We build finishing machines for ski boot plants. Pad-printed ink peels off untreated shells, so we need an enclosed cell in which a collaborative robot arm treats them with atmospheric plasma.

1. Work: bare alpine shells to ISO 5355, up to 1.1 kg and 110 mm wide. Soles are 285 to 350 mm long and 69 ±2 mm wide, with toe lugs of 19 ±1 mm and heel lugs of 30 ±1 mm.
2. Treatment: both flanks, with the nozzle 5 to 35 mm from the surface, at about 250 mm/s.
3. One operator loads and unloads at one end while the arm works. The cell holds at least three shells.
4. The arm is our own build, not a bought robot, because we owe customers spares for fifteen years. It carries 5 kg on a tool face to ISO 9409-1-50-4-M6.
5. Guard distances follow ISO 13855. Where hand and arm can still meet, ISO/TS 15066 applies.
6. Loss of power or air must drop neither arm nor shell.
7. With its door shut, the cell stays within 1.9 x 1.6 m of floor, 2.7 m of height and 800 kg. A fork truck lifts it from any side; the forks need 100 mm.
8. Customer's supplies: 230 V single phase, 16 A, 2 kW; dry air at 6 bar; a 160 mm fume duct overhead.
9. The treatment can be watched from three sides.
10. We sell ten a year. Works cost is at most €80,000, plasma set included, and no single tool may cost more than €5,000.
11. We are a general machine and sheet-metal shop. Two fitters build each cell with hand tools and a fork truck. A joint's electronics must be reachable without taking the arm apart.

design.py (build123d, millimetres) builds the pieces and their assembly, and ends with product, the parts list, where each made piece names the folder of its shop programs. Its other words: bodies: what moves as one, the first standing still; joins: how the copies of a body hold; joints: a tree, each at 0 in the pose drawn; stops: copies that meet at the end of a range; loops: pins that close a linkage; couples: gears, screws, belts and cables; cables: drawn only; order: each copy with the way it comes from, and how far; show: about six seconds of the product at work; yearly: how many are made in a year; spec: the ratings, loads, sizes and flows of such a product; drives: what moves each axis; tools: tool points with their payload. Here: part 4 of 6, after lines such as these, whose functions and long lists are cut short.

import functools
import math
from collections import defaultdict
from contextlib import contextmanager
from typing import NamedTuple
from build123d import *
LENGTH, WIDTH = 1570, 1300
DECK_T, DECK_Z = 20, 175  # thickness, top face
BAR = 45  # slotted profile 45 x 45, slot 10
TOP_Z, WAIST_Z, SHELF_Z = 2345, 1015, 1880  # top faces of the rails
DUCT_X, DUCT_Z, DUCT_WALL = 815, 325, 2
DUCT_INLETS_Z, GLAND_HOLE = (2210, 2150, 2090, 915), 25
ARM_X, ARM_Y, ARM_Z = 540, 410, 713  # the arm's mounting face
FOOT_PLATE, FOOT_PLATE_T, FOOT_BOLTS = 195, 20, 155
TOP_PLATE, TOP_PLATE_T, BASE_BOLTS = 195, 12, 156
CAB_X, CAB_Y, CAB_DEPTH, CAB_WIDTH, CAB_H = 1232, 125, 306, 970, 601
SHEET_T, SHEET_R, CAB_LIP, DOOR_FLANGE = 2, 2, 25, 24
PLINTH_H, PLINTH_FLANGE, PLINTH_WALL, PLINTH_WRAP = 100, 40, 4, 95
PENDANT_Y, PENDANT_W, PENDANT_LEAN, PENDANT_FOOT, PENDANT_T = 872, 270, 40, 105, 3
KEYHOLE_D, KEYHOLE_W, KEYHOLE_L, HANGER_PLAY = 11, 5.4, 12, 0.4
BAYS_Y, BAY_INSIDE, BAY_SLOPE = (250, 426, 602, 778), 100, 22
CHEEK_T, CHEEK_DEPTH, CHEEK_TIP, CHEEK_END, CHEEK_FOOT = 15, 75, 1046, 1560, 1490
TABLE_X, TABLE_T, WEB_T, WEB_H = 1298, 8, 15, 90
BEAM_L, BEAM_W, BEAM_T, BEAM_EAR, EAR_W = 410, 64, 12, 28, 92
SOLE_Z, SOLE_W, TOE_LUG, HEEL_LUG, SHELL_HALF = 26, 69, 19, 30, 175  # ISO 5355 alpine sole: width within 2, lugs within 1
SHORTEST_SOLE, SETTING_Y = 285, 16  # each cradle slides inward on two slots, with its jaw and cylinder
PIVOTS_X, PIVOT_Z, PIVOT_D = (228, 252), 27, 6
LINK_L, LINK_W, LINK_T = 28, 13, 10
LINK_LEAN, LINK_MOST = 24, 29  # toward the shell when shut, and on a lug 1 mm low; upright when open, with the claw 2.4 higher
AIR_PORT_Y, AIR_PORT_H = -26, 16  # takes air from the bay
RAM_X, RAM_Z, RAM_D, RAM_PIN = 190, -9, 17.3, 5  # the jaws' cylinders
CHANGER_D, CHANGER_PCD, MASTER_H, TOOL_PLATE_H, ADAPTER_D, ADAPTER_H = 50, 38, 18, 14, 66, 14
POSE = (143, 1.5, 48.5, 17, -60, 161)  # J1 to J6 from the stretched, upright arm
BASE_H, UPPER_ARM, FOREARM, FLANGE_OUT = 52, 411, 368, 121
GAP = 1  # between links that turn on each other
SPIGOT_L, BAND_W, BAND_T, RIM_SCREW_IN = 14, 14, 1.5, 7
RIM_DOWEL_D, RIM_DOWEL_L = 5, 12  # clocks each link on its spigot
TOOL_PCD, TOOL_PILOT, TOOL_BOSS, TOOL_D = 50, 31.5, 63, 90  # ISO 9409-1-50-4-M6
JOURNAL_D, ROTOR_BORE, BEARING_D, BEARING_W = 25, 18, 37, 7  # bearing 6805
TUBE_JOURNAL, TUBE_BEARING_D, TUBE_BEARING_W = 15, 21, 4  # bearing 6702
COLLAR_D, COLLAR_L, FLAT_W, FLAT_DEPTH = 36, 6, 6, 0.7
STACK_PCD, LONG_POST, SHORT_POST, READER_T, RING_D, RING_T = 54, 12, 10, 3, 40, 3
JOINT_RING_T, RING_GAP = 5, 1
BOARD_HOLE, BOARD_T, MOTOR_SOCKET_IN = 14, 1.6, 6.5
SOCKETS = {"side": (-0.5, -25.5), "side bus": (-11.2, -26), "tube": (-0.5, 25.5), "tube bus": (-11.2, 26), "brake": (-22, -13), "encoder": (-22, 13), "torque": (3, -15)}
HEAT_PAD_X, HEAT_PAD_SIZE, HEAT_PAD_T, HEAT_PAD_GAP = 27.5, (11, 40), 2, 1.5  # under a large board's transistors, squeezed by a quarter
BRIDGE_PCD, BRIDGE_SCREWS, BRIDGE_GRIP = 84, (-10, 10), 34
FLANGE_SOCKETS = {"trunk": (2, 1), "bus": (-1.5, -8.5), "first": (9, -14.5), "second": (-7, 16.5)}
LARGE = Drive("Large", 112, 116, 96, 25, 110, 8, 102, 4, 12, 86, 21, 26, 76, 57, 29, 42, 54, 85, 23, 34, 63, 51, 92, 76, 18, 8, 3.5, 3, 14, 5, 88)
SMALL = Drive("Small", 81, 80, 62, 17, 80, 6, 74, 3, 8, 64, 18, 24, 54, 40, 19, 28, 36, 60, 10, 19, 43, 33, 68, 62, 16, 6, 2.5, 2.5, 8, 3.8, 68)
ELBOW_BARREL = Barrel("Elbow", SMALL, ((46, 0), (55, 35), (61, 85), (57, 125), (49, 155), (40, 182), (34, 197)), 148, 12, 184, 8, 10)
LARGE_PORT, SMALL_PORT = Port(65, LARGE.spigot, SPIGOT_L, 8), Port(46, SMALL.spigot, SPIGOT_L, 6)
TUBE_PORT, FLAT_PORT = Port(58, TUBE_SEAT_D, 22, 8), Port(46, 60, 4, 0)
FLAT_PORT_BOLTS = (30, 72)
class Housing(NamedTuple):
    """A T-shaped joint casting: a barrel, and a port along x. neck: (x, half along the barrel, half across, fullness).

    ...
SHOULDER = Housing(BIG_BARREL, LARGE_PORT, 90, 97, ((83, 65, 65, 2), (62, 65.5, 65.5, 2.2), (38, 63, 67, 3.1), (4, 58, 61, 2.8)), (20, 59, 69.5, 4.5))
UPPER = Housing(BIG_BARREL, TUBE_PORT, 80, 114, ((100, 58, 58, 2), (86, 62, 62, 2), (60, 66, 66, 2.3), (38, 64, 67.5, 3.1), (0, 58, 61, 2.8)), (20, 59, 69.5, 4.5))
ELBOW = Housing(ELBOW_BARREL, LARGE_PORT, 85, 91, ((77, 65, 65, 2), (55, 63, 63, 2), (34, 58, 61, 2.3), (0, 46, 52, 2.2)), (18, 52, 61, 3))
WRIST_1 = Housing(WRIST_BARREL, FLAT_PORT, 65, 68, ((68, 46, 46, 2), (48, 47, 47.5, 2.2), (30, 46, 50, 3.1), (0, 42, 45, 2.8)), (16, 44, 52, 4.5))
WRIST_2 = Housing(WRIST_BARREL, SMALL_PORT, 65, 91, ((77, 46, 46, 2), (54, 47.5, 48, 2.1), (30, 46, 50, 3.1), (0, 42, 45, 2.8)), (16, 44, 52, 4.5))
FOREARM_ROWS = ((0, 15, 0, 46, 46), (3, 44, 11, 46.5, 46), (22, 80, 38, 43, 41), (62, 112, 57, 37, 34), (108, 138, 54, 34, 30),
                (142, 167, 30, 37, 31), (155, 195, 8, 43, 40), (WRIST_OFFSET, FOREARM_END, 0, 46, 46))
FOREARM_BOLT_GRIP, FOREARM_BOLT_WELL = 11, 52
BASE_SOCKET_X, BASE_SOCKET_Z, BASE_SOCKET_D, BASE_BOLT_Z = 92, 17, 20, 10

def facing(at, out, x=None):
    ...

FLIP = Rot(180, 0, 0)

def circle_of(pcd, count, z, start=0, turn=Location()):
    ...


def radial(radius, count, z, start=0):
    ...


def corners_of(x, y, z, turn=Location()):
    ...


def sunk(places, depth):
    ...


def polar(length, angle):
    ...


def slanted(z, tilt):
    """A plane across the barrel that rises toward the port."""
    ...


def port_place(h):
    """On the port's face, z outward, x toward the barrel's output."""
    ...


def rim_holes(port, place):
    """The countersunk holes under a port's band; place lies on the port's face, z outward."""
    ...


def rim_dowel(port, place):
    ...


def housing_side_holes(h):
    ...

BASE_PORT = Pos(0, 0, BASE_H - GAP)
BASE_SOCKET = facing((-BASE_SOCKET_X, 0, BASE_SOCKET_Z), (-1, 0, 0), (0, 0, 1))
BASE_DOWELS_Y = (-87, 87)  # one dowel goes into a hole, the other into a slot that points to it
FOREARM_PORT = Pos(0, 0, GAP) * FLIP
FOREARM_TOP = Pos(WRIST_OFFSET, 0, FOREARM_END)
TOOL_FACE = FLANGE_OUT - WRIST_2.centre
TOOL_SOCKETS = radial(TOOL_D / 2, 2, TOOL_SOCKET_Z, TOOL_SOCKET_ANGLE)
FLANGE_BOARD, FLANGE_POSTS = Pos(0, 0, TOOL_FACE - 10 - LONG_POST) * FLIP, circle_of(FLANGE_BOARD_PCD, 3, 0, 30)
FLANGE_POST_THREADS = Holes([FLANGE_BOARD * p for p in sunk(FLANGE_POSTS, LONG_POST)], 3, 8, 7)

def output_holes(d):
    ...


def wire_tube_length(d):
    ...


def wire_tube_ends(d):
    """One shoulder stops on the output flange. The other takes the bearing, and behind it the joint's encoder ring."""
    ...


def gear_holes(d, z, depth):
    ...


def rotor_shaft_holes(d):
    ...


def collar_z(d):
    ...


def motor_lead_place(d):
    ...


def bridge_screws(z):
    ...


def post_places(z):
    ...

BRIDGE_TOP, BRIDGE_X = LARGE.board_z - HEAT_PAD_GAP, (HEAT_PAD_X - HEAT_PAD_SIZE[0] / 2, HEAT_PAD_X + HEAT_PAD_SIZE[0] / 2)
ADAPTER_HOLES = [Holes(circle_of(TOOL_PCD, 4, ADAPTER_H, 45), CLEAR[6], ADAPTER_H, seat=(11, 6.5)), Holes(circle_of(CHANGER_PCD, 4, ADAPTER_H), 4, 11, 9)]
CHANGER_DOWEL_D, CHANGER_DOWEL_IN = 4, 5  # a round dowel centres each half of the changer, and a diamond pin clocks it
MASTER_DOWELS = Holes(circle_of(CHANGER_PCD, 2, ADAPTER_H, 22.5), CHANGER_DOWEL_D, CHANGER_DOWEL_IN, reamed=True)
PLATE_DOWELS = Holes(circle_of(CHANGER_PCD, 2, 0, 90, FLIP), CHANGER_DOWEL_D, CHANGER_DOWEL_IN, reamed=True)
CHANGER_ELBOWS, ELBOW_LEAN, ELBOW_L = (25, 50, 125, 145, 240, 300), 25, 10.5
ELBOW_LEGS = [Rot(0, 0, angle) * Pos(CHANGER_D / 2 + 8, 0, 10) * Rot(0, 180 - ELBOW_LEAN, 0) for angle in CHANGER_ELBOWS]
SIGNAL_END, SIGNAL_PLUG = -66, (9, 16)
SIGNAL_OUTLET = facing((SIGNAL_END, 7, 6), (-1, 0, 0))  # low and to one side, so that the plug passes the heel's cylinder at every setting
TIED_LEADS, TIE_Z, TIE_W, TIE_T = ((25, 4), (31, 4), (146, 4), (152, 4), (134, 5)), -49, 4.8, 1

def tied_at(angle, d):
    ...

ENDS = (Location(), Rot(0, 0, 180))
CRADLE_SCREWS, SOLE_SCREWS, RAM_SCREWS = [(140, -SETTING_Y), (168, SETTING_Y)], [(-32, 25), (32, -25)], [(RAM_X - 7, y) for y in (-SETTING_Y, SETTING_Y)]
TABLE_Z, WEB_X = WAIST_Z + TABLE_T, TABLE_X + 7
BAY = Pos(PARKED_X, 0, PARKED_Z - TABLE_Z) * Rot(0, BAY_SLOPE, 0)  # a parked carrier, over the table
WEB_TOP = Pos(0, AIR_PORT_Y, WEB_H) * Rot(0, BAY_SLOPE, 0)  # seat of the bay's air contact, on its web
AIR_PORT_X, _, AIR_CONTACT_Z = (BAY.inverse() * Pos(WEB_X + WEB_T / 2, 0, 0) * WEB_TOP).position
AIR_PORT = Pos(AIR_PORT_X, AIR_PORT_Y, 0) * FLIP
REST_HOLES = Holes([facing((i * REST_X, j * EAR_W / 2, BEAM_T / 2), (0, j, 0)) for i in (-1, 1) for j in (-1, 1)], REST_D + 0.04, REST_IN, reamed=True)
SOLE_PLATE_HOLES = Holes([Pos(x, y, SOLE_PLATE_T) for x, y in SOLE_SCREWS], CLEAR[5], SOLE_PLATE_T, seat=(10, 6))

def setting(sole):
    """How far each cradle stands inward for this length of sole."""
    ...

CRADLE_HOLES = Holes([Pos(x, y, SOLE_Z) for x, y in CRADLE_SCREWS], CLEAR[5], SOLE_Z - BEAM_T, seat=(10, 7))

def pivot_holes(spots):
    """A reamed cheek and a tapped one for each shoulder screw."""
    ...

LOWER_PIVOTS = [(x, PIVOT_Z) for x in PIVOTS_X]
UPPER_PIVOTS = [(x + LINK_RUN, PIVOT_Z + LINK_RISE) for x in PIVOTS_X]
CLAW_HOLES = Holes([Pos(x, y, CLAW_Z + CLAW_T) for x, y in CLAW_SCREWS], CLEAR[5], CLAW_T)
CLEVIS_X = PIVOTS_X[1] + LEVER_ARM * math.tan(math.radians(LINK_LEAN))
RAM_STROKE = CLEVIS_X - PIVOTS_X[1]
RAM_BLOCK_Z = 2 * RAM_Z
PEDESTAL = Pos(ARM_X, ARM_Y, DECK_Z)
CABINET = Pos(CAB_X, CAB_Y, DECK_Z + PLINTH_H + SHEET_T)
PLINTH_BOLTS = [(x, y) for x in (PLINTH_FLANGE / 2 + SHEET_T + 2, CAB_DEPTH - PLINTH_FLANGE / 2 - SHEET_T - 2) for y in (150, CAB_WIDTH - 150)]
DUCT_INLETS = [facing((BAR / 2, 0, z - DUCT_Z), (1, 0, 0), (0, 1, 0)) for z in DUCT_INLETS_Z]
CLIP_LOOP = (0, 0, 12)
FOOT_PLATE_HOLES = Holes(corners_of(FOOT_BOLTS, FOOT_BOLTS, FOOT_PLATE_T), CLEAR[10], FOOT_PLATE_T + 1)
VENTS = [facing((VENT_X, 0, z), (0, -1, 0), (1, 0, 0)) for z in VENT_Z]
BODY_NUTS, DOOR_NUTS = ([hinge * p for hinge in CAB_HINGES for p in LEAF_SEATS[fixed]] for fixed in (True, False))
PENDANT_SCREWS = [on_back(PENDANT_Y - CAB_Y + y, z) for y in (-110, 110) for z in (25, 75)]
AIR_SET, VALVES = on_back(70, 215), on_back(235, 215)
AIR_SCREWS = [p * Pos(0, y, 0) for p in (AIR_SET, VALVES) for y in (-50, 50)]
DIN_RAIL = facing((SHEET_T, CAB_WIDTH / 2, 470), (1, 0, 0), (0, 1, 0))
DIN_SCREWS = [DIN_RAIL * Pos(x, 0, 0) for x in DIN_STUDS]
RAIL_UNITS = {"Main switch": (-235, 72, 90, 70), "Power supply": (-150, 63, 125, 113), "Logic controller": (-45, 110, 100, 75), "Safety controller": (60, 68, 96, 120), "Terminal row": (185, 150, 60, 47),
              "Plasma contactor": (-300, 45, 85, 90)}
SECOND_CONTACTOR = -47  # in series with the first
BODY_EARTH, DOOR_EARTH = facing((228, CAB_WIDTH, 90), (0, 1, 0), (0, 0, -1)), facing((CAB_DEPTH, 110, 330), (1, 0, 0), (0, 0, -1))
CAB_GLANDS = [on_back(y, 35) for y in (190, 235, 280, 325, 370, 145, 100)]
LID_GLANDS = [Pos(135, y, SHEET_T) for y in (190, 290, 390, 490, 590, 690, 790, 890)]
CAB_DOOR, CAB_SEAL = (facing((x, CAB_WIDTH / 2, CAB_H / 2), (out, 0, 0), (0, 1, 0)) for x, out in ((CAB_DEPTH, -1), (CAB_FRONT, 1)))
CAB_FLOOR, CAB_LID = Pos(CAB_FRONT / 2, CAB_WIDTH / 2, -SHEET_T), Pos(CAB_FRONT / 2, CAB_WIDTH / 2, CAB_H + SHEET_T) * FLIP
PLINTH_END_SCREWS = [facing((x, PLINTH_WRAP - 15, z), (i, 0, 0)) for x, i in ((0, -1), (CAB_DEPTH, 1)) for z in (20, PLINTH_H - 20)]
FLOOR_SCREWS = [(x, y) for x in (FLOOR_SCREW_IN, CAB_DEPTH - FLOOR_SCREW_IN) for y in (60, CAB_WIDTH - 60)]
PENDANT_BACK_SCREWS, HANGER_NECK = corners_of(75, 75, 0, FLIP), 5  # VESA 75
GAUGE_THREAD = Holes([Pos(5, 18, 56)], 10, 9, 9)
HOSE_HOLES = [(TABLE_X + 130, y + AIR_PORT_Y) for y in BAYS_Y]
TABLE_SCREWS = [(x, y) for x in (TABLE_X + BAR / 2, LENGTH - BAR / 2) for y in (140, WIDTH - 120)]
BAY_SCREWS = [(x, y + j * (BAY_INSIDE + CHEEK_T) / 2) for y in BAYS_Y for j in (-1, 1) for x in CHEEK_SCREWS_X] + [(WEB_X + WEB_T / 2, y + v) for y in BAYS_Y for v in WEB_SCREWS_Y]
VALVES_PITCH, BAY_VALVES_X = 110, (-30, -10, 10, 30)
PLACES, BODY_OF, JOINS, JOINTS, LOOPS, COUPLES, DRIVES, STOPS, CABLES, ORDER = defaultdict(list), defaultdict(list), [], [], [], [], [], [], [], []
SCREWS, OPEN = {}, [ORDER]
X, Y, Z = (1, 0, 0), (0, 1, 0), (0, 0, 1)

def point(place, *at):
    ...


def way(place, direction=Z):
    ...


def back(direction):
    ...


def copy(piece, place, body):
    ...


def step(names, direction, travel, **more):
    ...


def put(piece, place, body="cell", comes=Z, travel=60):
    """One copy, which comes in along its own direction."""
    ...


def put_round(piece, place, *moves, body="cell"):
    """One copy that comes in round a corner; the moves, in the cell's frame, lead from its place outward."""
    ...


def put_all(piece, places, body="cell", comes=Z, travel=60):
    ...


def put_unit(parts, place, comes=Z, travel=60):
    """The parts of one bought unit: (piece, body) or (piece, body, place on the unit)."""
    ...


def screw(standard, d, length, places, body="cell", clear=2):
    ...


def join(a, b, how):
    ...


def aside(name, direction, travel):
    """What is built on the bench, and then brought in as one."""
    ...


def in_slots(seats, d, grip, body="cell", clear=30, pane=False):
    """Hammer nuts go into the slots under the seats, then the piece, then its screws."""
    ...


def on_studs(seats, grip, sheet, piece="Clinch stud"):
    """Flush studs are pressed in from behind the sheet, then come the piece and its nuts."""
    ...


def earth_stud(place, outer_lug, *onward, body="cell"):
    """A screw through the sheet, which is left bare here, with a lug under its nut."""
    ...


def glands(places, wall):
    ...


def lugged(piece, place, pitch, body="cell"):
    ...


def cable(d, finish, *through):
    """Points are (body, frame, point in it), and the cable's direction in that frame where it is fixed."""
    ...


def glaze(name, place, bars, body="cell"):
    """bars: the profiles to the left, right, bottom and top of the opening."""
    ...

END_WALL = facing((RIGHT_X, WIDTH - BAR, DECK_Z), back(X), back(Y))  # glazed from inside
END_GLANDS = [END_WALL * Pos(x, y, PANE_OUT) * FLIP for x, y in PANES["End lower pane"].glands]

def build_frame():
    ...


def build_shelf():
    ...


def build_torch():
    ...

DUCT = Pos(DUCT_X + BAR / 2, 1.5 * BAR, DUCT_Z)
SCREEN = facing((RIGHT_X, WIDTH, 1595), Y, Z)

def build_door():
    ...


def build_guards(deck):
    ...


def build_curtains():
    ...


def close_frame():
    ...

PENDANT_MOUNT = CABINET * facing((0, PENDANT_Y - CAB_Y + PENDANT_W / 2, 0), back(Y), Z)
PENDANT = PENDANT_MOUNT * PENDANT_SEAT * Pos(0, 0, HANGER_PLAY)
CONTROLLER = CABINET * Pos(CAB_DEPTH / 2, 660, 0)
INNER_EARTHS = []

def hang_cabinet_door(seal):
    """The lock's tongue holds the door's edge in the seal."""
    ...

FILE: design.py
def build_cabinet():
    plinth = Pos(CAB_X, CAB_Y, DECK_Z)
    other_side = Pos(CAB_DEPTH, CAB_WIDTH, 0) * Rot(0, 0, 180)
    channel = facing((SHEET_T, CAB_WIDTH / 2, PLINTH_H / 2), Y, Z)
    put_all("Plinth channel", [plinth * channel, plinth * other_side * channel])
    screw("ISO7380", 8, 20, [plinth * Pos(x, y, PLINTH_WALL) for x, y in PLINTH_BOLTS])
    for end in (plinth, plinth * other_side):
        put("Plinth end", end, travel=PLINTH_H + 5)
        screw("ISO7380", 4, 8, [end * p for p in PLINTH_END_SCREWS])
    with aside("cabinet", Z, 60):
        with aside("cabinet weldment", Z, 10):
            floor, body, lid = put("Cabinet floor", CABINET * CAB_FLOOR), put("Cabinet body", CABINET), put("Cabinet lid", CABINET * CAB_LID, comes=back(Z))
        join(floor, body, "weld")
        join(lid, body, "weld")
        for vent in put_all("Filter vent", [CABINET * p for p in VENTS]):
            join(vent, body, "clamp")
        glands([CABINET * p for p in CAB_GLANDS], body)
        glands([CABINET * Pos(0, 0, CAB_H) * p for p in LID_GLANDS], lid)
        for p in sunk(BODY_NUTS, SHEET_T):
            join(put_round("Clinch nut", CABINET * p * FLIP, (0, 40, 0), (60, 0, 0)), body, "press")
        INNER_EARTHS.append(earth_stud(CABINET * BODY_EARTH, True, (120, 0, 0)))
        with on_studs([CABINET * p for p in DIN_SCREWS], 1, body, "Rail stud"):
            rail = put("DIN rail", CABINET * DIN_RAIL)
        for name, (x, *_) in RAIL_UNITS.items():
            shaft = [("Isolator shaft", "cell")] if name == "Main switch" else []
            join(put_unit([(name, "cell"), *shaft], CABINET * DIN_RAIL * Pos(x, 0, 0))[0], rail, "clamp")
        join(put("Plasma contactor", CABINET * DIN_RAIL * Pos(RAIL_UNITS["Plasma contactor"][0] + SECOND_CONTACTOR, 0, 0)), rail, "clamp")
        with on_studs([CABINET * p for p in AIR_SCREWS], 3, body):
            put_unit([("Air set", "cell"), ("Air gauge", "cell", GAUGE_THREAD.places[0])], CABINET * AIR_SET)
            put("Valve island", CABINET * VALVES)
        with on_studs([CABINET * p for p in PENDANT_SCREWS], PENDANT_T, body):
            bracket = put("Pendant bracket", PENDANT_MOUNT, comes=Y)
    screw("ISO7380", 4, 8, [CABINET * Pos(x, y, 0) for x, y in FLOOR_SCREWS])
    join(put_round("Arm controller", CONTROLLER, (0, 0, CAB_LIP + 5), (300, 0, 0)), floor, "rests")
    seal = put("Door seal", CABINET * CAB_SEAL, travel=10)
    for lip in (body, lid, floor):
        join(seal, lip, "glue")
    hang_cabinet_door(seal)
    with aside("pendant", way(PENDANT), 40):
        put_unit([("Teach pendant", "cell"), ("Pendant enabling switch", "cell"), ("Pendant stop button", "cell", Pos(76, 70, 30))], PENDANT)
        studs = put_all("Hanger stud", [PENDANT * p for p in PENDANT_BACK_SCREWS], travel=10)
    OPEN[-1][-1] = {"put": ["@pendant"], "path": [way(PENDANT, (KEYHOLE_L, 0, 0)), way(PENDANT, (0, 0, 40))]}  # it hangs in keyholes
    for stud in studs:
        join(stud, bracket, "rests")


# ---- Carriers and bays ----

CARRIERS, LOADED, READER = [], [], Pos(1355, 1120, TABLE_Z)
AIR_CONTACTS = [Pos(WEB_X + WEB_T / 2, y, TABLE_Z) * WEB_TOP for y in BAYS_Y]
BAY_VALVES = facing((LENGTH - BAR, 170, WAIST_Z - BAR / 2), back(X), Y)


def build_jaw(place, body, name, claw):
    """A parallelogram of lever and link, which the cylinder's spring shuts. Air from the tool changer or from the bay's contact opens it."""
    jaw, lever, link, ram = (f"{name} {part}" for part in ("jaw", "lever", "link", "ram"))
    cradle = put("Cradle", place, body)
    screw("ISO4762", 5, 25, [place * p for p in sunk(CRADLE_HOLES.places, CRADLE_HOLES.seat[1])], body)
    put_all("Flange nut M5", [place * Pos(x, y, 0) * FLIP for x, y in CRADLE_SCREWS], body, Z, 10)
    inner, outer = (place * Pos(x, LINK_T / 2, PIVOT_Z) * Rot(90, 0, 0) * Rot(0, 0, 90 + LINK_LEAN) for x in PIVOTS_X)
    put("Jaw link", inner, link, X)
    put("Jaw lever", outer, lever, back(Y), 40)
    screw_places = pivot_holes(LOWER_PIVOTS)[0].places
    put_all("Pivot screw", [place * p for p in screw_places], body, Z, 36)
    put("Jaw", place, jaw)
    put_all("Pivot screw", [place * p for p in pivot_holes(UPPER_PIVOTS)[0].places], jaw, Z, 36)
    put(claw, place, jaw)
    screw("ISO4762", 5, 16, [place * p for p in CLAW_HOLES.places], jaw)
    case, shaft = put_unit([("Jaw cylinder", body), ("Jaw cylinder rod", ram)], place, back(Z), 40)
    screw("ISO4762", 5, 40, [place * Pos(x, y, RAM_BLOCK_Z) * FLIP for x, y in RAM_SCREWS], body)
    join(put("Clevis pin", place * facing((CLEVIS_X, -10, RAM_Z), Y), ram, back(Z), 22), shaft, "press")
    axis = way(place, Y)
    at_rest = {"after": {a.name: 0 for a in AXLES}} if body == "flange" else {}  # the arm stands braked while its jaws move
    JOINTS.extend([
        {"name": ram, "type": "slide", "on": body, "moves": ram, "at": point(place, RAM_X, 0, RAM_Z), "axis": way(place, back(X)), "range": [0, round(RAM_STROKE, 2)], **at_rest},
        {"name": lever, "type": "hinge", "on": body, "moves": lever, "at": point(place, PIVOTS_X[1], 0, PIVOT_Z), "axis": axis},
        {"name": link, "type": "hinge", "on": body, "moves": link, "at": point(place, PIVOTS_X[0], 0, PIVOT_Z), "axis": axis},
        {"name": jaw, "type": "hinge", "on": lever, "moves": jaw, "at": point(place, UPPER_PIVOTS[1][0], 0, UPPER_PIVOTS[1][1]), "axis": axis}])
    LOOPS.extend([{"between": [link, jaw], "at": point(place, UPPER_PIVOTS[0][0], 0, UPPER_PIVOTS[0][1]), "axis": axis},
                  {"between": [lever, ram], "type": "slot", "at": point(place, CLEVIS_X, 0, RAM_Z), "axis": axis, "along": way(outer, X)}])
    DRIVES.append({"joint": ram, "by": [case, shaft], "rated": 60, "peak": 85, "speed": 100})
    return cradle


def changer_dowels(place, holes, seat, body):
    for piece, at in zip(("Changer dowel", "Changer diamond pin"), sunk(holes.places, CHANGER_DOWEL_IN)):
        join(put(piece, place * at, body, Z, 12), seat, "press")


def build_carrier(place, body, name, loaded, sole=2 * SHELL_HALF):
    with aside(name, way(place) if body == "flange" else Z, 40):
        beam = put("Carrier beam", place, body)
        pins = [put("Key pin" if p.position.X > 0 else "Rest pin", place * p, body, Z, 20) for p in REST_HOLES.places]
        for pin in pins:
            join(pin, beam, "glue")
        put("Sole plate" if setting(sole) == 0 else "Short sole plate", place * Pos(0, 0, BEAM_T), body)
        screw("ISO4762", 5, 16, [place * Pos(0, 0, BEAM_T) * p for p in sunk(SOLE_PLATE_HOLES.places, SOLE_PLATE_HOLES.seat[1])], body)
        changer_dowels(place, PLATE_DOWELS, beam, body)
        put("Coupled tool plate" if body == "flange" else "Changer tool plate", place, body, back(Z))
        screw("ISO4762", 4, 16, [place * p for p in circle_of(CHANGER_PCD, 4, 6 - TOOL_PLATE_H, 45, FLIP)], body)
        put("Air port", place * AIR_PORT, body, Z, 12)
        ends = [place * end * Pos(-setting(sole), 0, 0) for end in ENDS]
        cradles = [build_jaw(end, body, f"{name} {side}", claw) for end, side, claw in zip(ends, ("toe", "heel"), ("Claw", "Heel claw"))]
    CARRIERS.append((place, body, ends))
    if loaded:
        LOADED.append((place, body, cradles))
    return pins


def load_shells():
    for place, body, cradles in LOADED:
        shell = put("Boot shell", place * Pos(0, 0, SOLE_Z), body, Z, 60)
        for cradle in cradles:
            join(shell, cradle, "rests")  # the two claws also press it down


def build_bays():
    table = Pos(0, 0, WAIST_Z)
    lugged("Bay valves", BAY_VALVES, VALVES_PITCH)
    with in_slots([Pos(x, y, WAIST_Z) * Rot(0, 0, 90) for x, y in TABLE_SCREWS], 6, TABLE_T):
        with aside("bay table", Z, 30):
            plate = put("Bay table", table)
            cheeks = put_all("Bay cheek", [Pos(0, y + j * (BAY_INSIDE + CHEEK_T) / 2 + CHEEK_T / 2, TABLE_Z) * Rot(90, 0, 0) for y in BAYS_Y for j in (-1, 1)], comes=Y)
            put_all("Bay web", [Pos(WEB_X + WEB_T / 2, y, TABLE_Z) for y in BAYS_Y], comes=back(X))
            screw("ISO10642", 6, 20, [table * Pos(x, y, 0.15) * FLIP for x, y in BAY_SCREWS])
            put_all("Air contact", AIR_CONTACTS, travel=60)
    join(put("Barcode reader", READER), plate, "rests")
    for k, loaded in enumerate((True, False, True)):
        pins = build_carrier(Pos(0, BAYS_Y[k], TABLE_Z) * BAY, "cell", f"bay {k + 1}", loaded, 2 * SHELL_HALF if loaded else SHORTEST_SOLE)
        for pin, cheek in zip(pins, (0, 1, 0, 1)):
            join(pin, cheeks[2 * k + cheek], "rests")
    lugged("Touch screen", SCREEN, 120)


# ---- Arm ----

def output_frame(h):
    """Of the output flange that sits in this housing's port."""
    return port_place(h) * Pos(0, 0, GAP)


ARM_BASE = Pos(ARM_X, ARM_Y, ARM_Z)
OUT_1 = ARM_BASE * Pos(0, 0, BASE_H)
CASE_1 = OUT_1 * Rot(0, 0, POSE[0])
OUT_2 = CASE_1 * output_frame(SHOULDER)
CASE_2 = OUT_2 * Rot(0, 0, 180 + POSE[1])
CASE_3 = CASE_2 * Pos(UPPER_ARM, 0, 0) * Rot(0, 0, 180)
OUT_3 = CASE_3 * Rot(0, 0, 180 + POSE[2])
CASE_4 = OUT_3 * output_frame(ELBOW).inverse()
OUT_4 = CASE_4 * Rot(0, 0, POSE[3])
FOREARM_AT = OUT_4 * FLIP
CASE_5 = FOREARM_AT * Pos(WRIST_2.face + GAP, 0, FOREARM - ELBOW.centre) * Rot(0, 90, 0)
OUT_5 = CASE_5 * Rot(0, 0, 180 + POSE[4])
CASE_6 = OUT_5 * output_frame(WRIST_2).inverse()
OUT_6 = CASE_6 * Rot(0, 0, POSE[5])
FLANGE_AT = OUT_6 * FLIP
TOOL = FLANGE_AT * Pos(0, 0, TOOL_FACE)
CHANGER = TOOL * Pos(0, 0, ADAPTER_H) * Rot(0, 0, 180)
CARRIER = CHANGER * Pos(0, 0, MASTER_H + TOOL_PLATE_H)
TUBE_STRAP, ELBOW_STRAP = CASE_2 * port_place(UPPER) * Pos(0, 0, 14) * Rot(0, 0, 213), CASE_4 * port_place(ELBOW) * Pos(0, 0, -BAND_W) * Rot(0, 0, 211)
BUNDLE_TIES = [facing((348, 385, 530), (-0.1, -0.2, -1), (-1, 0, 0.1)), facing((372, 272, 282), (1, -1.2, -1), (-0.4, -0.8, 0.56))]


class Axle(NamedTuple):
    name: str
    piece: str
    housing: Housing
    case: Location
    out: Location
    body: str  # carries the housing
    driven: str  # carries the output flange
    inward: bool  # the output faces the base
    travel: float
    ratio: int
    speed: float


# The joints have no hard stops. Inside the cell, the controller keeps the arm off the panes and the pedestal, and the outer hoses from winding up.
AXLES = [Axle("J1", "Shoulder housing", SHOULDER, CASE_1, OUT_1, "shoulder", "cell", True, 360, 100, 150),
         Axle("J2", "Upper arm housing", UPPER, CASE_2, OUT_2, "upper arm", "shoulder", True, 360, 100, 150),
         Axle("J3", "Upper arm housing", UPPER, CASE_3, OUT_3, "upper arm", "elbow", False, 160, 100, 180),
         Axle("J4", "Elbow housing", ELBOW, CASE_4, OUT_4, "elbow", "forearm", False, 360, 100, 225),
         Axle("J5", "Wrist pitch housing", WRIST_1, CASE_5, OUT_5, "forearm", "wrist", False, 360, 100, 225),
         Axle("J6", "Wrist roll housing", WRIST_2, CASE_6, OUT_6, "wrist", "flange", False, 360, 100, 225)]
# J2 holds 120 N m at the far bay and 137 stretched out with 5 kg: over the reducer's rating, which is for running without a pause at 2000 rpm, but under its
# limit of 140 on average; over a cycle it sees 65. Through the gear's 75 %, 137 N m take 1.8 of the motor's 2.3 N m, and the peak of 204 takes 2.7.
RATINGS = {"Large": (87, 204), "Small": (31, 70)}  # N m at the reducer's output: rated, repeated peak


def build_joint(a):
    """Returns the housing's copy. The drive goes in from the output side, with the motor's plug laid on its brake; the electronics come from under the cap.

    Every screw in metal, here and on the carriers, is set with medium thread locker, which has no join of its own
    """
    d, barrel, case, body, spin = a.housing.barrel.drive, a.housing.barrel, a.case, a.body, f"{a.name} rotor"
    size, front = d.name, back(Z)
    housing = put(a.piece, case, body)
    with aside(f"{a.name} drive", way(case, front), d.brake_end + 20):
        gear = [copy(f"{size} reducer", case, body), copy(f"{size} output bearing", a.out, a.driven), copy(f"{size} wave generator", case, spin)]
        step(gear, way(case), 10)
        shaft = put(f"{size} rotor shaft", case, spin, Z, 15)
        screw("ISO10642", 3, 10 if d is LARGE else 8, [case * p for p in sunk(rotor_shaft_holes(d).places, 0.39)], spin)
        rotor = put(f"{size} motor rotor", case, spin, Z, 90)
        join(rotor, shaft, "glue")
        with aside(f"{a.name} motor", way(case), 120):
            can = put(f"{size} motor housing", case, body)
            stator, _ = put_unit([(f"{size} stator", body), (f"{size} windings", body)], case, front, 70)
            join(put("Lead bush", case * motor_lead_place(d), body, Z, 8), can, "glue")
        join(stator, can, "glue")
        inner, _ = put_unit([("Rotor bearing inner ring", spin), ("Rotor bearing outer ring", body)], case * Pos(0, 0, d.bearing_z), Z, 50)
        join(inner, shaft, "press")
        _, disc = put_unit([(f"{size} brake", body), (f"{size} brake disc", spin)], case, Z, 45)
        screw("ISO4762", 3, 16, [case * p for p in circle_of(STACK_PCD, 3, d.back + 10)], body)
        screw("ISO4026", 3, 6, [case * radial(JOURNAL_D / 2 - FLAT_DEPTH + 6, 1, collar_z(d))[0]], spin)
        join(put("Motor encoder ring", case * Pos(0, 0, d.shaft_end - RING_T), spin, Z, 10), disc, "glue")
    screw("ISO4762", d.screw, 20 if d is LARGE else 16, [case * p for p in gear_holes(d, d.seat - d.gear_t, 0).places], body)
    join(put(f"{size} lip seal", case, body, front, 12), housing, "press")
    with aside(f"{a.name} output", way(case, front), wire_tube_length(d) + 10):
        flange = put(f"{size} output flange", a.out, a.driven)
        tube = put(f"{size} wire tube", a.out * Pos(0, 0, d.web_z), a.driven, Z, 15)
        join(tube, flange, "glue")
        join(put(f"{size} gauge ring", a.out, a.driven, front, 15), flange, "glue")
    screw("ISO4762", d.screw, 20 if d is LARGE else 12, [a.out * p for p in output_holes(d).places], a.driven)
    put_unit([("Tube bearing inner ring", a.driven), ("Tube bearing outer ring", spin)], case * Pos(0, 0, d.shaft_end - TUBE_BEARING_W), Z, 20)
    put_all("Long standoff", [case * p for p in post_places(d.brake_end)], body)
    put("Encoder reader", case * Pos(0, 0, d.reader_z), body)
    ring = case * Pos(0, 0, d.reader_z + READER_T + RING_GAP) * Rot(0, 0, 240)  # with this screw loose, the output flange draws out with its tube
    put("Joint encoder ring", ring, a.driven)
    screw("ISO4026", 3, 6, [ring * radial(wire_tube_ends(d)[1][0] / 2 + 6, 1, JOINT_RING_T / 2)[0]], a.driven, 8)
    put_all("Short standoff", [case * p for p in post_places(d.reader_z + READER_T)], body)
    if d is LARGE:
        bridge = put("Heat bridge", case, body)
        screw("ISO4762", 3, 40, [case * p for p in bridge_screws(d.back + BRIDGE_GRIP)], body)
        join(put("Heat pad", case * Pos(HEAT_PAD_X, 0, BRIDGE_TOP), body), bridge, "glue")
    put("Large drive board" if d is LARGE else "Drive board", case * Pos(0, 0, d.board_z), body)
    screw("ISO7380", 3, 6, [case * p for p in post_places(d.board_z + BOARD_T)], body)
    join(put(f"{barrel.name} cap gasket", case * slanted(barrel.seam_z, barrel.seam_tilt).location, body, Z, 60), housing, "glue")
    put(f"{barrel.name} cap", case, body, Z, 80)
    screw("TAPPING", 2.9, 16 if barrel is ELBOW_BARREL else 13, [case * p for p in sunk(housing_side_holes(a.housing)[0].places, 3.4)], body)

    parent, child = (a.driven, body) if a.inward else (body, a.driven)
    turned = POSE[int(a.name[1]) - 1]
    turned = turned if a.travel < 360 else 0
    JOINTS.append({"name": a.name, "type": "hinge", "on": parent, "moves": child, "at": point(case), "axis": way(case), "range": [-a.travel - turned, a.travel - turned]})
    JOINTS.append({"name": spin, "type": "hinge", "on": body, "moves": spin, "at": point(case, 0, 0, d.bearing_z + BEARING_W / 2), "axis": way(case)})
    COUPLES.append({"follows": spin, "drive": a.name, "ratio": a.ratio if a.inward else -a.ratio, "between": [gear[2], gear[1]], "unit": True})
    DRIVES.append({"joint": a.name, "by": [stator, rotor], "rated": RATINGS[size][0], "peak": RATINGS[size][1], "speed": a.speed, "brake": True})
    return housing


def close_port(port, place, link, body, band):
    join(put("Rim dowel", sunk(rim_dowel(port, place).places, RIM_DOWEL_L + 0.3)[0], body, Z, RIM_DOWEL_L + 2), link, "press")
    screw("ISO10642", 4, 12, [p for p in sunk(rim_holes(port, place).places, 0.32)], body)
    name = copy(band, place, body)
    OPEN[-1].append({"put": [name], "in_place": "opened"})
    join(name, link, "press")  # it is stretched over the link and holds by its own tension


def build_arm():
    with aside("pedestal", Z, 30):
        foot, column = put("Pedestal foot", PEDESTAL), put("Pedestal column", PEDESTAL * Pos(0, 0, FOOT_PLATE_T))
        top = put("Pedestal top", ARM_BASE * Pos(0, 0, -TOP_PLATE_T))
    join(foot, column, "weld")
    join(top, column, "weld")
    screw("ISO4762", 10, 35, [PEDESTAL * p for p in FOOT_PLATE_HOLES.places])
    for dowel in put_all("Base dowel", [ARM_BASE * Pos(0, y, -8) for y in BASE_DOWELS_Y]):
        join(dowel, top, "press")
    base = put("Base", ARM_BASE)
    screw("ISO4762", 8, 20, [ARM_BASE * p for p in corners_of(BASE_BOLTS, BASE_BOLTS, BASE_BOLT_Z)], clear=60)
    put_unit([("Base socket", "cell"), ("Base plug", "cell")], ARM_BASE * BASE_SOCKET)
    screw("ISO7380", 3, 8, [ARM_BASE * BASE_SOCKET * p for p in corners_of(18, 28, 3)])

    j1, j2, j3, j4, j5, j6 = AXLES
    with aside("J1", Z, 30):
        shoulder = build_joint(j1)
    close_port(LARGE_PORT, ARM_BASE * BASE_PORT, base, "cell", "Base band")
    with aside("J2", way(CASE_2), 30):
        lower = build_joint(j2)
    close_port(LARGE_PORT, CASE_1 * port_place(SHOULDER), shoulder, "shoulder", "Large band")
    tube = put("Upper arm tube", CASE_2 * port_place(UPPER) * Pos(0, 0, -TUBE_PORT.depth), "upper arm", Z, 30)
    close_port(TUBE_PORT, CASE_2 * port_place(UPPER), lower, "upper arm", "Tube collar")
    with aside("J3", way(CASE_2, X), 30):
        upper = build_joint(j3)
    close_port(TUBE_PORT, CASE_3 * port_place(UPPER), upper, "upper arm", "Tube collar")
    for housing in (lower, upper):
        join(tube, housing, "glue")
    with aside("J4", way(CASE_3, back(Z)), 30):
        elbow = build_joint(j4)
    close_port(LARGE_PORT, CASE_4 * port_place(ELBOW), elbow, "elbow", "Large band")
    close_port(SMALL_PORT, FOREARM_AT * FOREARM_PORT, put("Forearm", FOREARM_AT, "forearm", Z, 30), "forearm", "Small band")
    with aside("J5", way(FOREARM_AT), 20):
        build_joint(j5)
    for bolt in corners_of(*FLAT_PORT_BOLTS, -FOREARM_BOLT_GRIP, FLIP):
        screw("ISO4762", 5, 20, [FOREARM_AT * FOREARM_TOP * bolt], "forearm", clear=45)
    with aside("J6", way(CASE_5, back(Z)), 30):
        wrist = build_joint(j6)
    close_port(SMALL_PORT, CASE_6 * port_place(WRIST_2), wrist, "wrist", "Small band")
    with aside("tool flange", way(FLANGE_AT), 30):
        flange = put("Tool flange", FLANGE_AT, "flange")
        put_all("Tool socket", [FLANGE_AT * p for p in sunk(TOOL_SOCKETS, 2)], "flange", Z, 15)
        put_all("Long standoff", [FLANGE_AT * p for p in FLANGE_POST_THREADS.places], "flange")
        put("Flange board", FLANGE_AT * FLANGE_BOARD, "flange")
        screw("ISO7380", 3, 6, [FLANGE_AT * FLANGE_BOARD * p for p in sunk(FLANGE_POSTS, -BOARD_T)], "flange", 40)
    close_port(SMALL_PORT, FLANGE_AT * FOREARM_PORT, flange, "flange", "Light ring")
    join(put("Tool dowel", TOOL * Pos(TOOL_PCD / 2, 0, -8), "flange"), flange, "press")
    adapter = put("Flange adapter", TOOL, "flange")
    screw("ISO4762", 6, 16, [TOOL * p for p in sunk(ADAPTER_HOLES[0].places, 6.5)], "flange")
    changer_dowels(TOOL, MASTER_DOWELS, adapter, "flange")
    put("Changer master", CHANGER, "flange")
    screw("ISO4762", 4, 20, [CHANGER * p for p in circle_of(CHANGER_PCD, 4, MASTER_H - 6)], "flange")
    build_carrier(CARRIER, "flange", "carrier", True)
    for piece, place, link, body in (("Tube strap", TUBE_STRAP, tube, "upper arm"), ("Elbow strap", ELBOW_STRAP, "Large band-2", "elbow"), ("Flange tie", CHANGER, flange, "flange")):
        OPEN[-1].append({"put": [copy(piece, place, body)], "in_place": "tied"})
        join(f"{piece}-1", link, "tie")
    for place in BUNDLE_TIES:
        OPEN[-1].append({"put": [copy("Bundle tie", place, "cell")], "in_place": "tied"})


DECK, END_BARS = build_frame()
build_guards(DECK)
build_cabinet()
glands(END_GLANDS, glaze("End lower pane", END_WALL, END_BARS))
build_bays()
build_shelf()
build_curtains()
build_torch()
build_arm()
load_shells()
close_frame()
build_door()


# ======== Cables and hoses ========

BLACK_CABLE, GREY_CABLE, BLUE_TUBE, CLEAR_TUBE = "black rubber", "#b9bab6 plastic", "#2b86d9 plastic", "#e4e4de plastic"
EARTH_WIRE = "#8fb52a plastic"
TRUNK_D, SOCKET_H = 4.5, 8  # the trunk is eight loose cores, which twist in the wire tubes and end in a power plug and a bus plug; drawn as one cable
DOWNWARD = back(Z)


def at_angle(radius, angle, z):
    return (*polar(radius, angle), z)


def board_top(a):
    return a.housing.barrel.drive.board_z + BOARD_T


def plug(a, name):
    """From a socket's top down to the board."""
    return [(a.body, a.case, (*a.housing.barrel.drive.sockets[name], board_top(a) + z), DOWNWARD) for z in (SOCKET_H, 0.5)]


def arch(a, start, name):
    """A half circle from start, which rises, over to a socket."""
    start, end = Vector(*start, board_top(a) + SOCKET_H), Vector(*a.housing.barrel.drive.sockets[name], board_top(a) + SOCKET_H)
    return [(a.body, a.case, tuple(start), Z), (a.body, a.case, tuple((start + end) / 2 + Vector(Z) * (end - start).length / 2), tuple((end - start).normalized())), *plug(a, name)]


def through_shaft(a, offset=(0, -2.5), name="tube"):
    """From the output flange through the wire tube to the board."""
    return [(a.driven, a.out, (*offset, a.housing.barrel.drive.web_z), Z), (a.body, a.case, (*offset, a.housing.barrel.drive.reader_z), Z), *arch(a, offset, name)]


def past_motor(a):
    """From the port, between motor and casting, to the board."""
    h, top = a.housing, board_top(a)
    gap = h.barrel.drive.can_d / 2 + 4
    return [(a.body, a.case, (gap + 17, 0, h.centre), back(X)), (a.body, a.case, (gap, -1, h.centre + 17), Z), (a.body, a.case, (gap - 1, -8, top - 4), Z),
            (a.body, a.case, (gap - 19, -17, top + 21), (-1, -0.45, 0.15)), (a.body, a.case, (SOCKETS["side"][0] + 13, -22, top + 22), (-1, -0.35, 0)), *plug(a, "side")]

def reverse(route):
    return [(body, place, at, *(back(v) for v in along)) for body, place, at, *along in reversed(route)]


def wire_arm():
    j1, j2, j3, j4, j5, j6 = AXLES
    forearm = [("forearm", FOREARM_AT, (x, 0, z)) for x, z, *_ in FOREARM_ROWS[1:]]
    inlet = [("cell", ARM_BASE, (18 - BASE_SOCKET_X, 0, BASE_SOCKET_Z), X), ("cell", ARM_BASE, (-18, -2.5, BASE_SOCKET_Z), X)]
    board = FLANGE_AT * FLANGE_BOARD
    for route in (inlet + through_shaft(j1), reverse(past_motor(j1)) + through_shaft(j2), reverse(past_motor(j2)) + past_motor(j3), reverse(through_shaft(j3)) + past_motor(j4),
                  reverse(through_shaft(j4)) + forearm + past_motor(j5), reverse(through_shaft(j5)) + past_motor(j6),
                  reverse(through_shaft(j6)) + [("flange", board, (*FLANGE_SOCKETS["trunk"], BOARD_T + z), DOWNWARD) for z in (SOCKET_H, 0.5)]):
        cable(TRUNK_D, BLACK_CABLE, *route)
    for socket, name in zip(TOOL_SOCKETS, ("first", "second")):
        cable(2, GREY_CABLE, *(("flange", board, (*FLANGE_SOCKETS[name], BOARD_T + z), Z) for z in (0.5, SOCKET_H)), ("flange", FLANGE_AT * socket, (9, 0, -17), back(X)), ("flange", FLANGE_AT * socket, (0, 0, -13), (-1, 0, 1)))
    for a in AXLES:
        d, on = a.housing.barrel.drive, (a.body, a.case)
        lead, edge = motor_lead_place(d), d.board_d / 2 + 3
        cable(d.lead_d, "#c8641e plastic", (a.body, a.case * lead, (1, 0, -8), Z), (a.body, a.case * lead, (0, 0, 0), Z), (*on, at_angle(d.can_d / 2 + 2 * d.lead_d + 1, d.lead_angle, d.wall_z + 2 * d.lead_d), Z),
              *arch(a, polar(edge if d is SMALL else edge + 4, d.lead_angle), "motor"))
        rise = d.brake_d / 2 + (7 if d is SMALL else 9)
        cable(2, "#c8202a plastic", (*on, at_angle(d.brake_d / 2, 210, d.brake_end - 5), at_angle(1, 210, 0)), (*on, at_angle(rise, 210, d.brake_end + 2), Z), *arch(a, polar(rise, 210), "brake"))
        cable(2, GREY_CABLE, (*on, at_angle(STACK_PCD / 2 - 3, 150, d.reader_z + 1.5), at_angle(1, 150, 0)), (*on, at_angle(edge - 6, 150, d.reader_z + 1.5), at_angle(1, 150, 0)),
              (*on, at_angle(edge + 1, 150, d.reader_z + 8.5), Z), *arch(a, polar(edge + 1, 150), "encoder"))
        between = 180 / d.screws
        cable(2, GREY_CABLE, (a.driven, a.out, at_angle(d.recess / 2 - 2, between, d.web_z - 1.8), at_angle(-1, between, -0.2)), (a.driven, a.out, at_angle(10, between, d.web_z - 6), at_angle(-1, between, 0)),
              *through_shaft(a, (3.6, 1.4), "torque"))


def gland(k, x=0, y=0):
    return Vector(point(CABINET * CAB_GLANDS[k], x, y, 0))


def into_back(k, unit_at, aside=0):
    """Through a gland in the cabinet's back to a unit inside."""
    mouth = gland(k, 0, aside)
    return [("cell", Location(), tuple(mouth + Vector(x, 0, 0)), X) for x in (-30, 16)] + [("cell", Location(), p) for p in unit_at]


def rail_unit_top(name, along=0):
    x, _, h, d = RAIL_UNITS[name]
    return Vector(point(CABINET * DIN_RAIL, x + along, h / 2, 0.45 * d))


def rail_unit_foot(name, along=0):
    return "cell", Location(), tuple(rail_unit_top(name, along) - Vector(0, 0, RAIL_UNITS[name][2])), Z


def into_lid(k, unit, along=0, aside=0):
    """Down through a gland in the cabinet's lid to the top of a unit on the rail."""
    mouth, end = Vector(point(CABINET * Pos(0, 0, CAB_H) * LID_GLANDS[k], 0, aside, 0)), rail_unit_top(unit, along)
    return [("cell", Location(), tuple(p), DOWNWARD) for p in (mouth + Vector(0, 0, 26), mouth - Vector(0, 0, 12), end)]


def run(*points):
    return [("cell", Location(), p) for p in points]


def clipped(places, aside=0, high=0):
    return [("cell", place * Pos(CLIP_LOOP), (0, aside, high), X) for place in places]


def into_duct(k, aside, x, y):
    """Through a gland, and down inside the duct at x, y from its middle."""
    mouth = DUCT * DUCT_INLETS[k]
    return [*(("cell", mouth, (aside, 0, z), DOWNWARD) for z in (26, -10)), *(("cell", DUCT, (x, y, z), DOWNWARD) for z in (DUCT_INLETS_Z[k] - DUCT_Z - 45, 0))]


def through_pane(k, aside=0):
    return [("cell", END_GLANDS[k], (aside, 0, z), DOWNWARD) for z in (26, -14)]


def wire_carriers():
    """On a carrier, one line joins the heel's cylinder, the changer's self-sealing port, the air port and the toe's cylinder."""
    for carrier, body, (toe, heel) in CARRIERS:
        port, inlet = carrier * Pos(AIR_PORT_X, AIR_PORT_Y, -7), (RAM_X - 22, 0, RAM_Z - 17)
        cable(4, BLUE_TUBE, (body, heel, inlet, (-0.4, 0.3, -1)), (body, heel, (120, 24, -27)), (body, carrier, (-60, -24, -9)), (body, carrier, (-16, -19, -7), (1, 0.5, 0)))
        cable(4, BLUE_TUBE, (body, carrier, (16, -19, -7), (1, -0.5, 0)), (body, port, (-13, 0, 0), X))
        cable(4, BLUE_TUBE, (body, port, (13, 0, 0), X), (body, port, (30, 8, -14)), (body, toe, (RAM_X - 38, -8, RAM_Z - 29)), (body, toe, inlet, (0.6, 0.3, 1)))
    for k, (contact, (x, y), valve) in enumerate(zip(AIR_CONTACTS, HOSE_HOLES, BAY_VALVES_X)):
        lane = x + 6 * k - 18
        cable(4, BLUE_TUBE, ("cell", contact, (14, 0, 10), X), *run((x - 40, y, TABLE_Z + 58)), *(("cell", Location(), (x, y, z), DOWNWARD) for z in (TABLE_Z + 4, WAIST_Z - 4)),
              *run(*([(lane, y - 50, WAIST_Z - 20), (lane, 290, WAIST_Z - 30)] if k else [])), ("cell", BAY_VALVES, (valve, 52, 54), DOWNWARD))


# The bundle's sleeve ends under the forearm. Its tubes and signal lead hang there in one open turn, which pays out 150 for the wrist
SERVICE_LOOP, LOOP_R, LOOP_PITCH, SLEEVE_END = FOREARM_AT * Pos(36, -94, 104), 40, 16, 32


def wire_changer():
    def up_to_tie(lead, wider, higher, over_cap, past_wrist, swing):
        """From its place in the sleeve. swing: how far it winds round the flange under the tie."""
        angle, d = lead
        turn = [("forearm", SERVICE_LOOP, at_angle(LOOP_R + wider, 90 + a, higher + LOOP_PITCH * a / 360), at_angle(1, 180 + a, 0.06)) for a in range(0, 271, 90)]
        return [("forearm", SERVICE_LOOP, (SLEEVE_END, LOOP_R + wider, higher), back(X)), *turn, ("forearm", SERVICE_LOOP, (8, LOOP_R + wider, higher + LOOP_PITCH + 12), (-0.7, 0.4, 0.6)),
                ("wrist", CASE_6, (over_cap, -64, 120)), ("wrist", CASE_6, at_angle(*past_wrist)), ("flange", CHANGER, at_angle(TOOL_D / 2 + 9, angle - swing, TIE_Z - 24)),
                ("flange", CHANGER, (*tied_at(angle, d), TIE_Z), at_angle(swing / 90, angle + 90, 1))]

    routes = ((2.1, 2.1, 22, (78, -42, 42), 0), (-2.1, 2.1, 17, (68, -52, 42), 0), (2.1, -2.1, 3, (60, -104, 44), 16), (-2.1, -2.1, -2, (60, -109, 44), 16))
    for route, (angle, d), elbow, leg in zip(routes, TIED_LEADS, CHANGER_ELBOWS, ELBOW_LEGS):
        cable(d, BLUE_TUBE, *up_to_tie((angle, d), *route), ("flange", CHANGER, (*tied_at((angle + elbow) / 2, d), -22)), ("flange", CHANGER * leg, (0, 0, ELBOW_L), DOWNWARD))
    cable(5, BLACK_CABLE, *up_to_tie(TIED_LEADS[-1], 0, 6, 10, (61, -88, 44), 16), ("flange", CHANGER, (-54, 35, -28)), ("flange", CHANGER, (-88, 22, -38), (-1, -0.3, 0)), ("flange", CHANGER, (-110, 13, -17), (0, -0.3, 1)),
          ("flange", CHANGER * SIGNAL_OUTLET, (0, 0, SIGNAL_PLUG[1]), DOWNWARD))
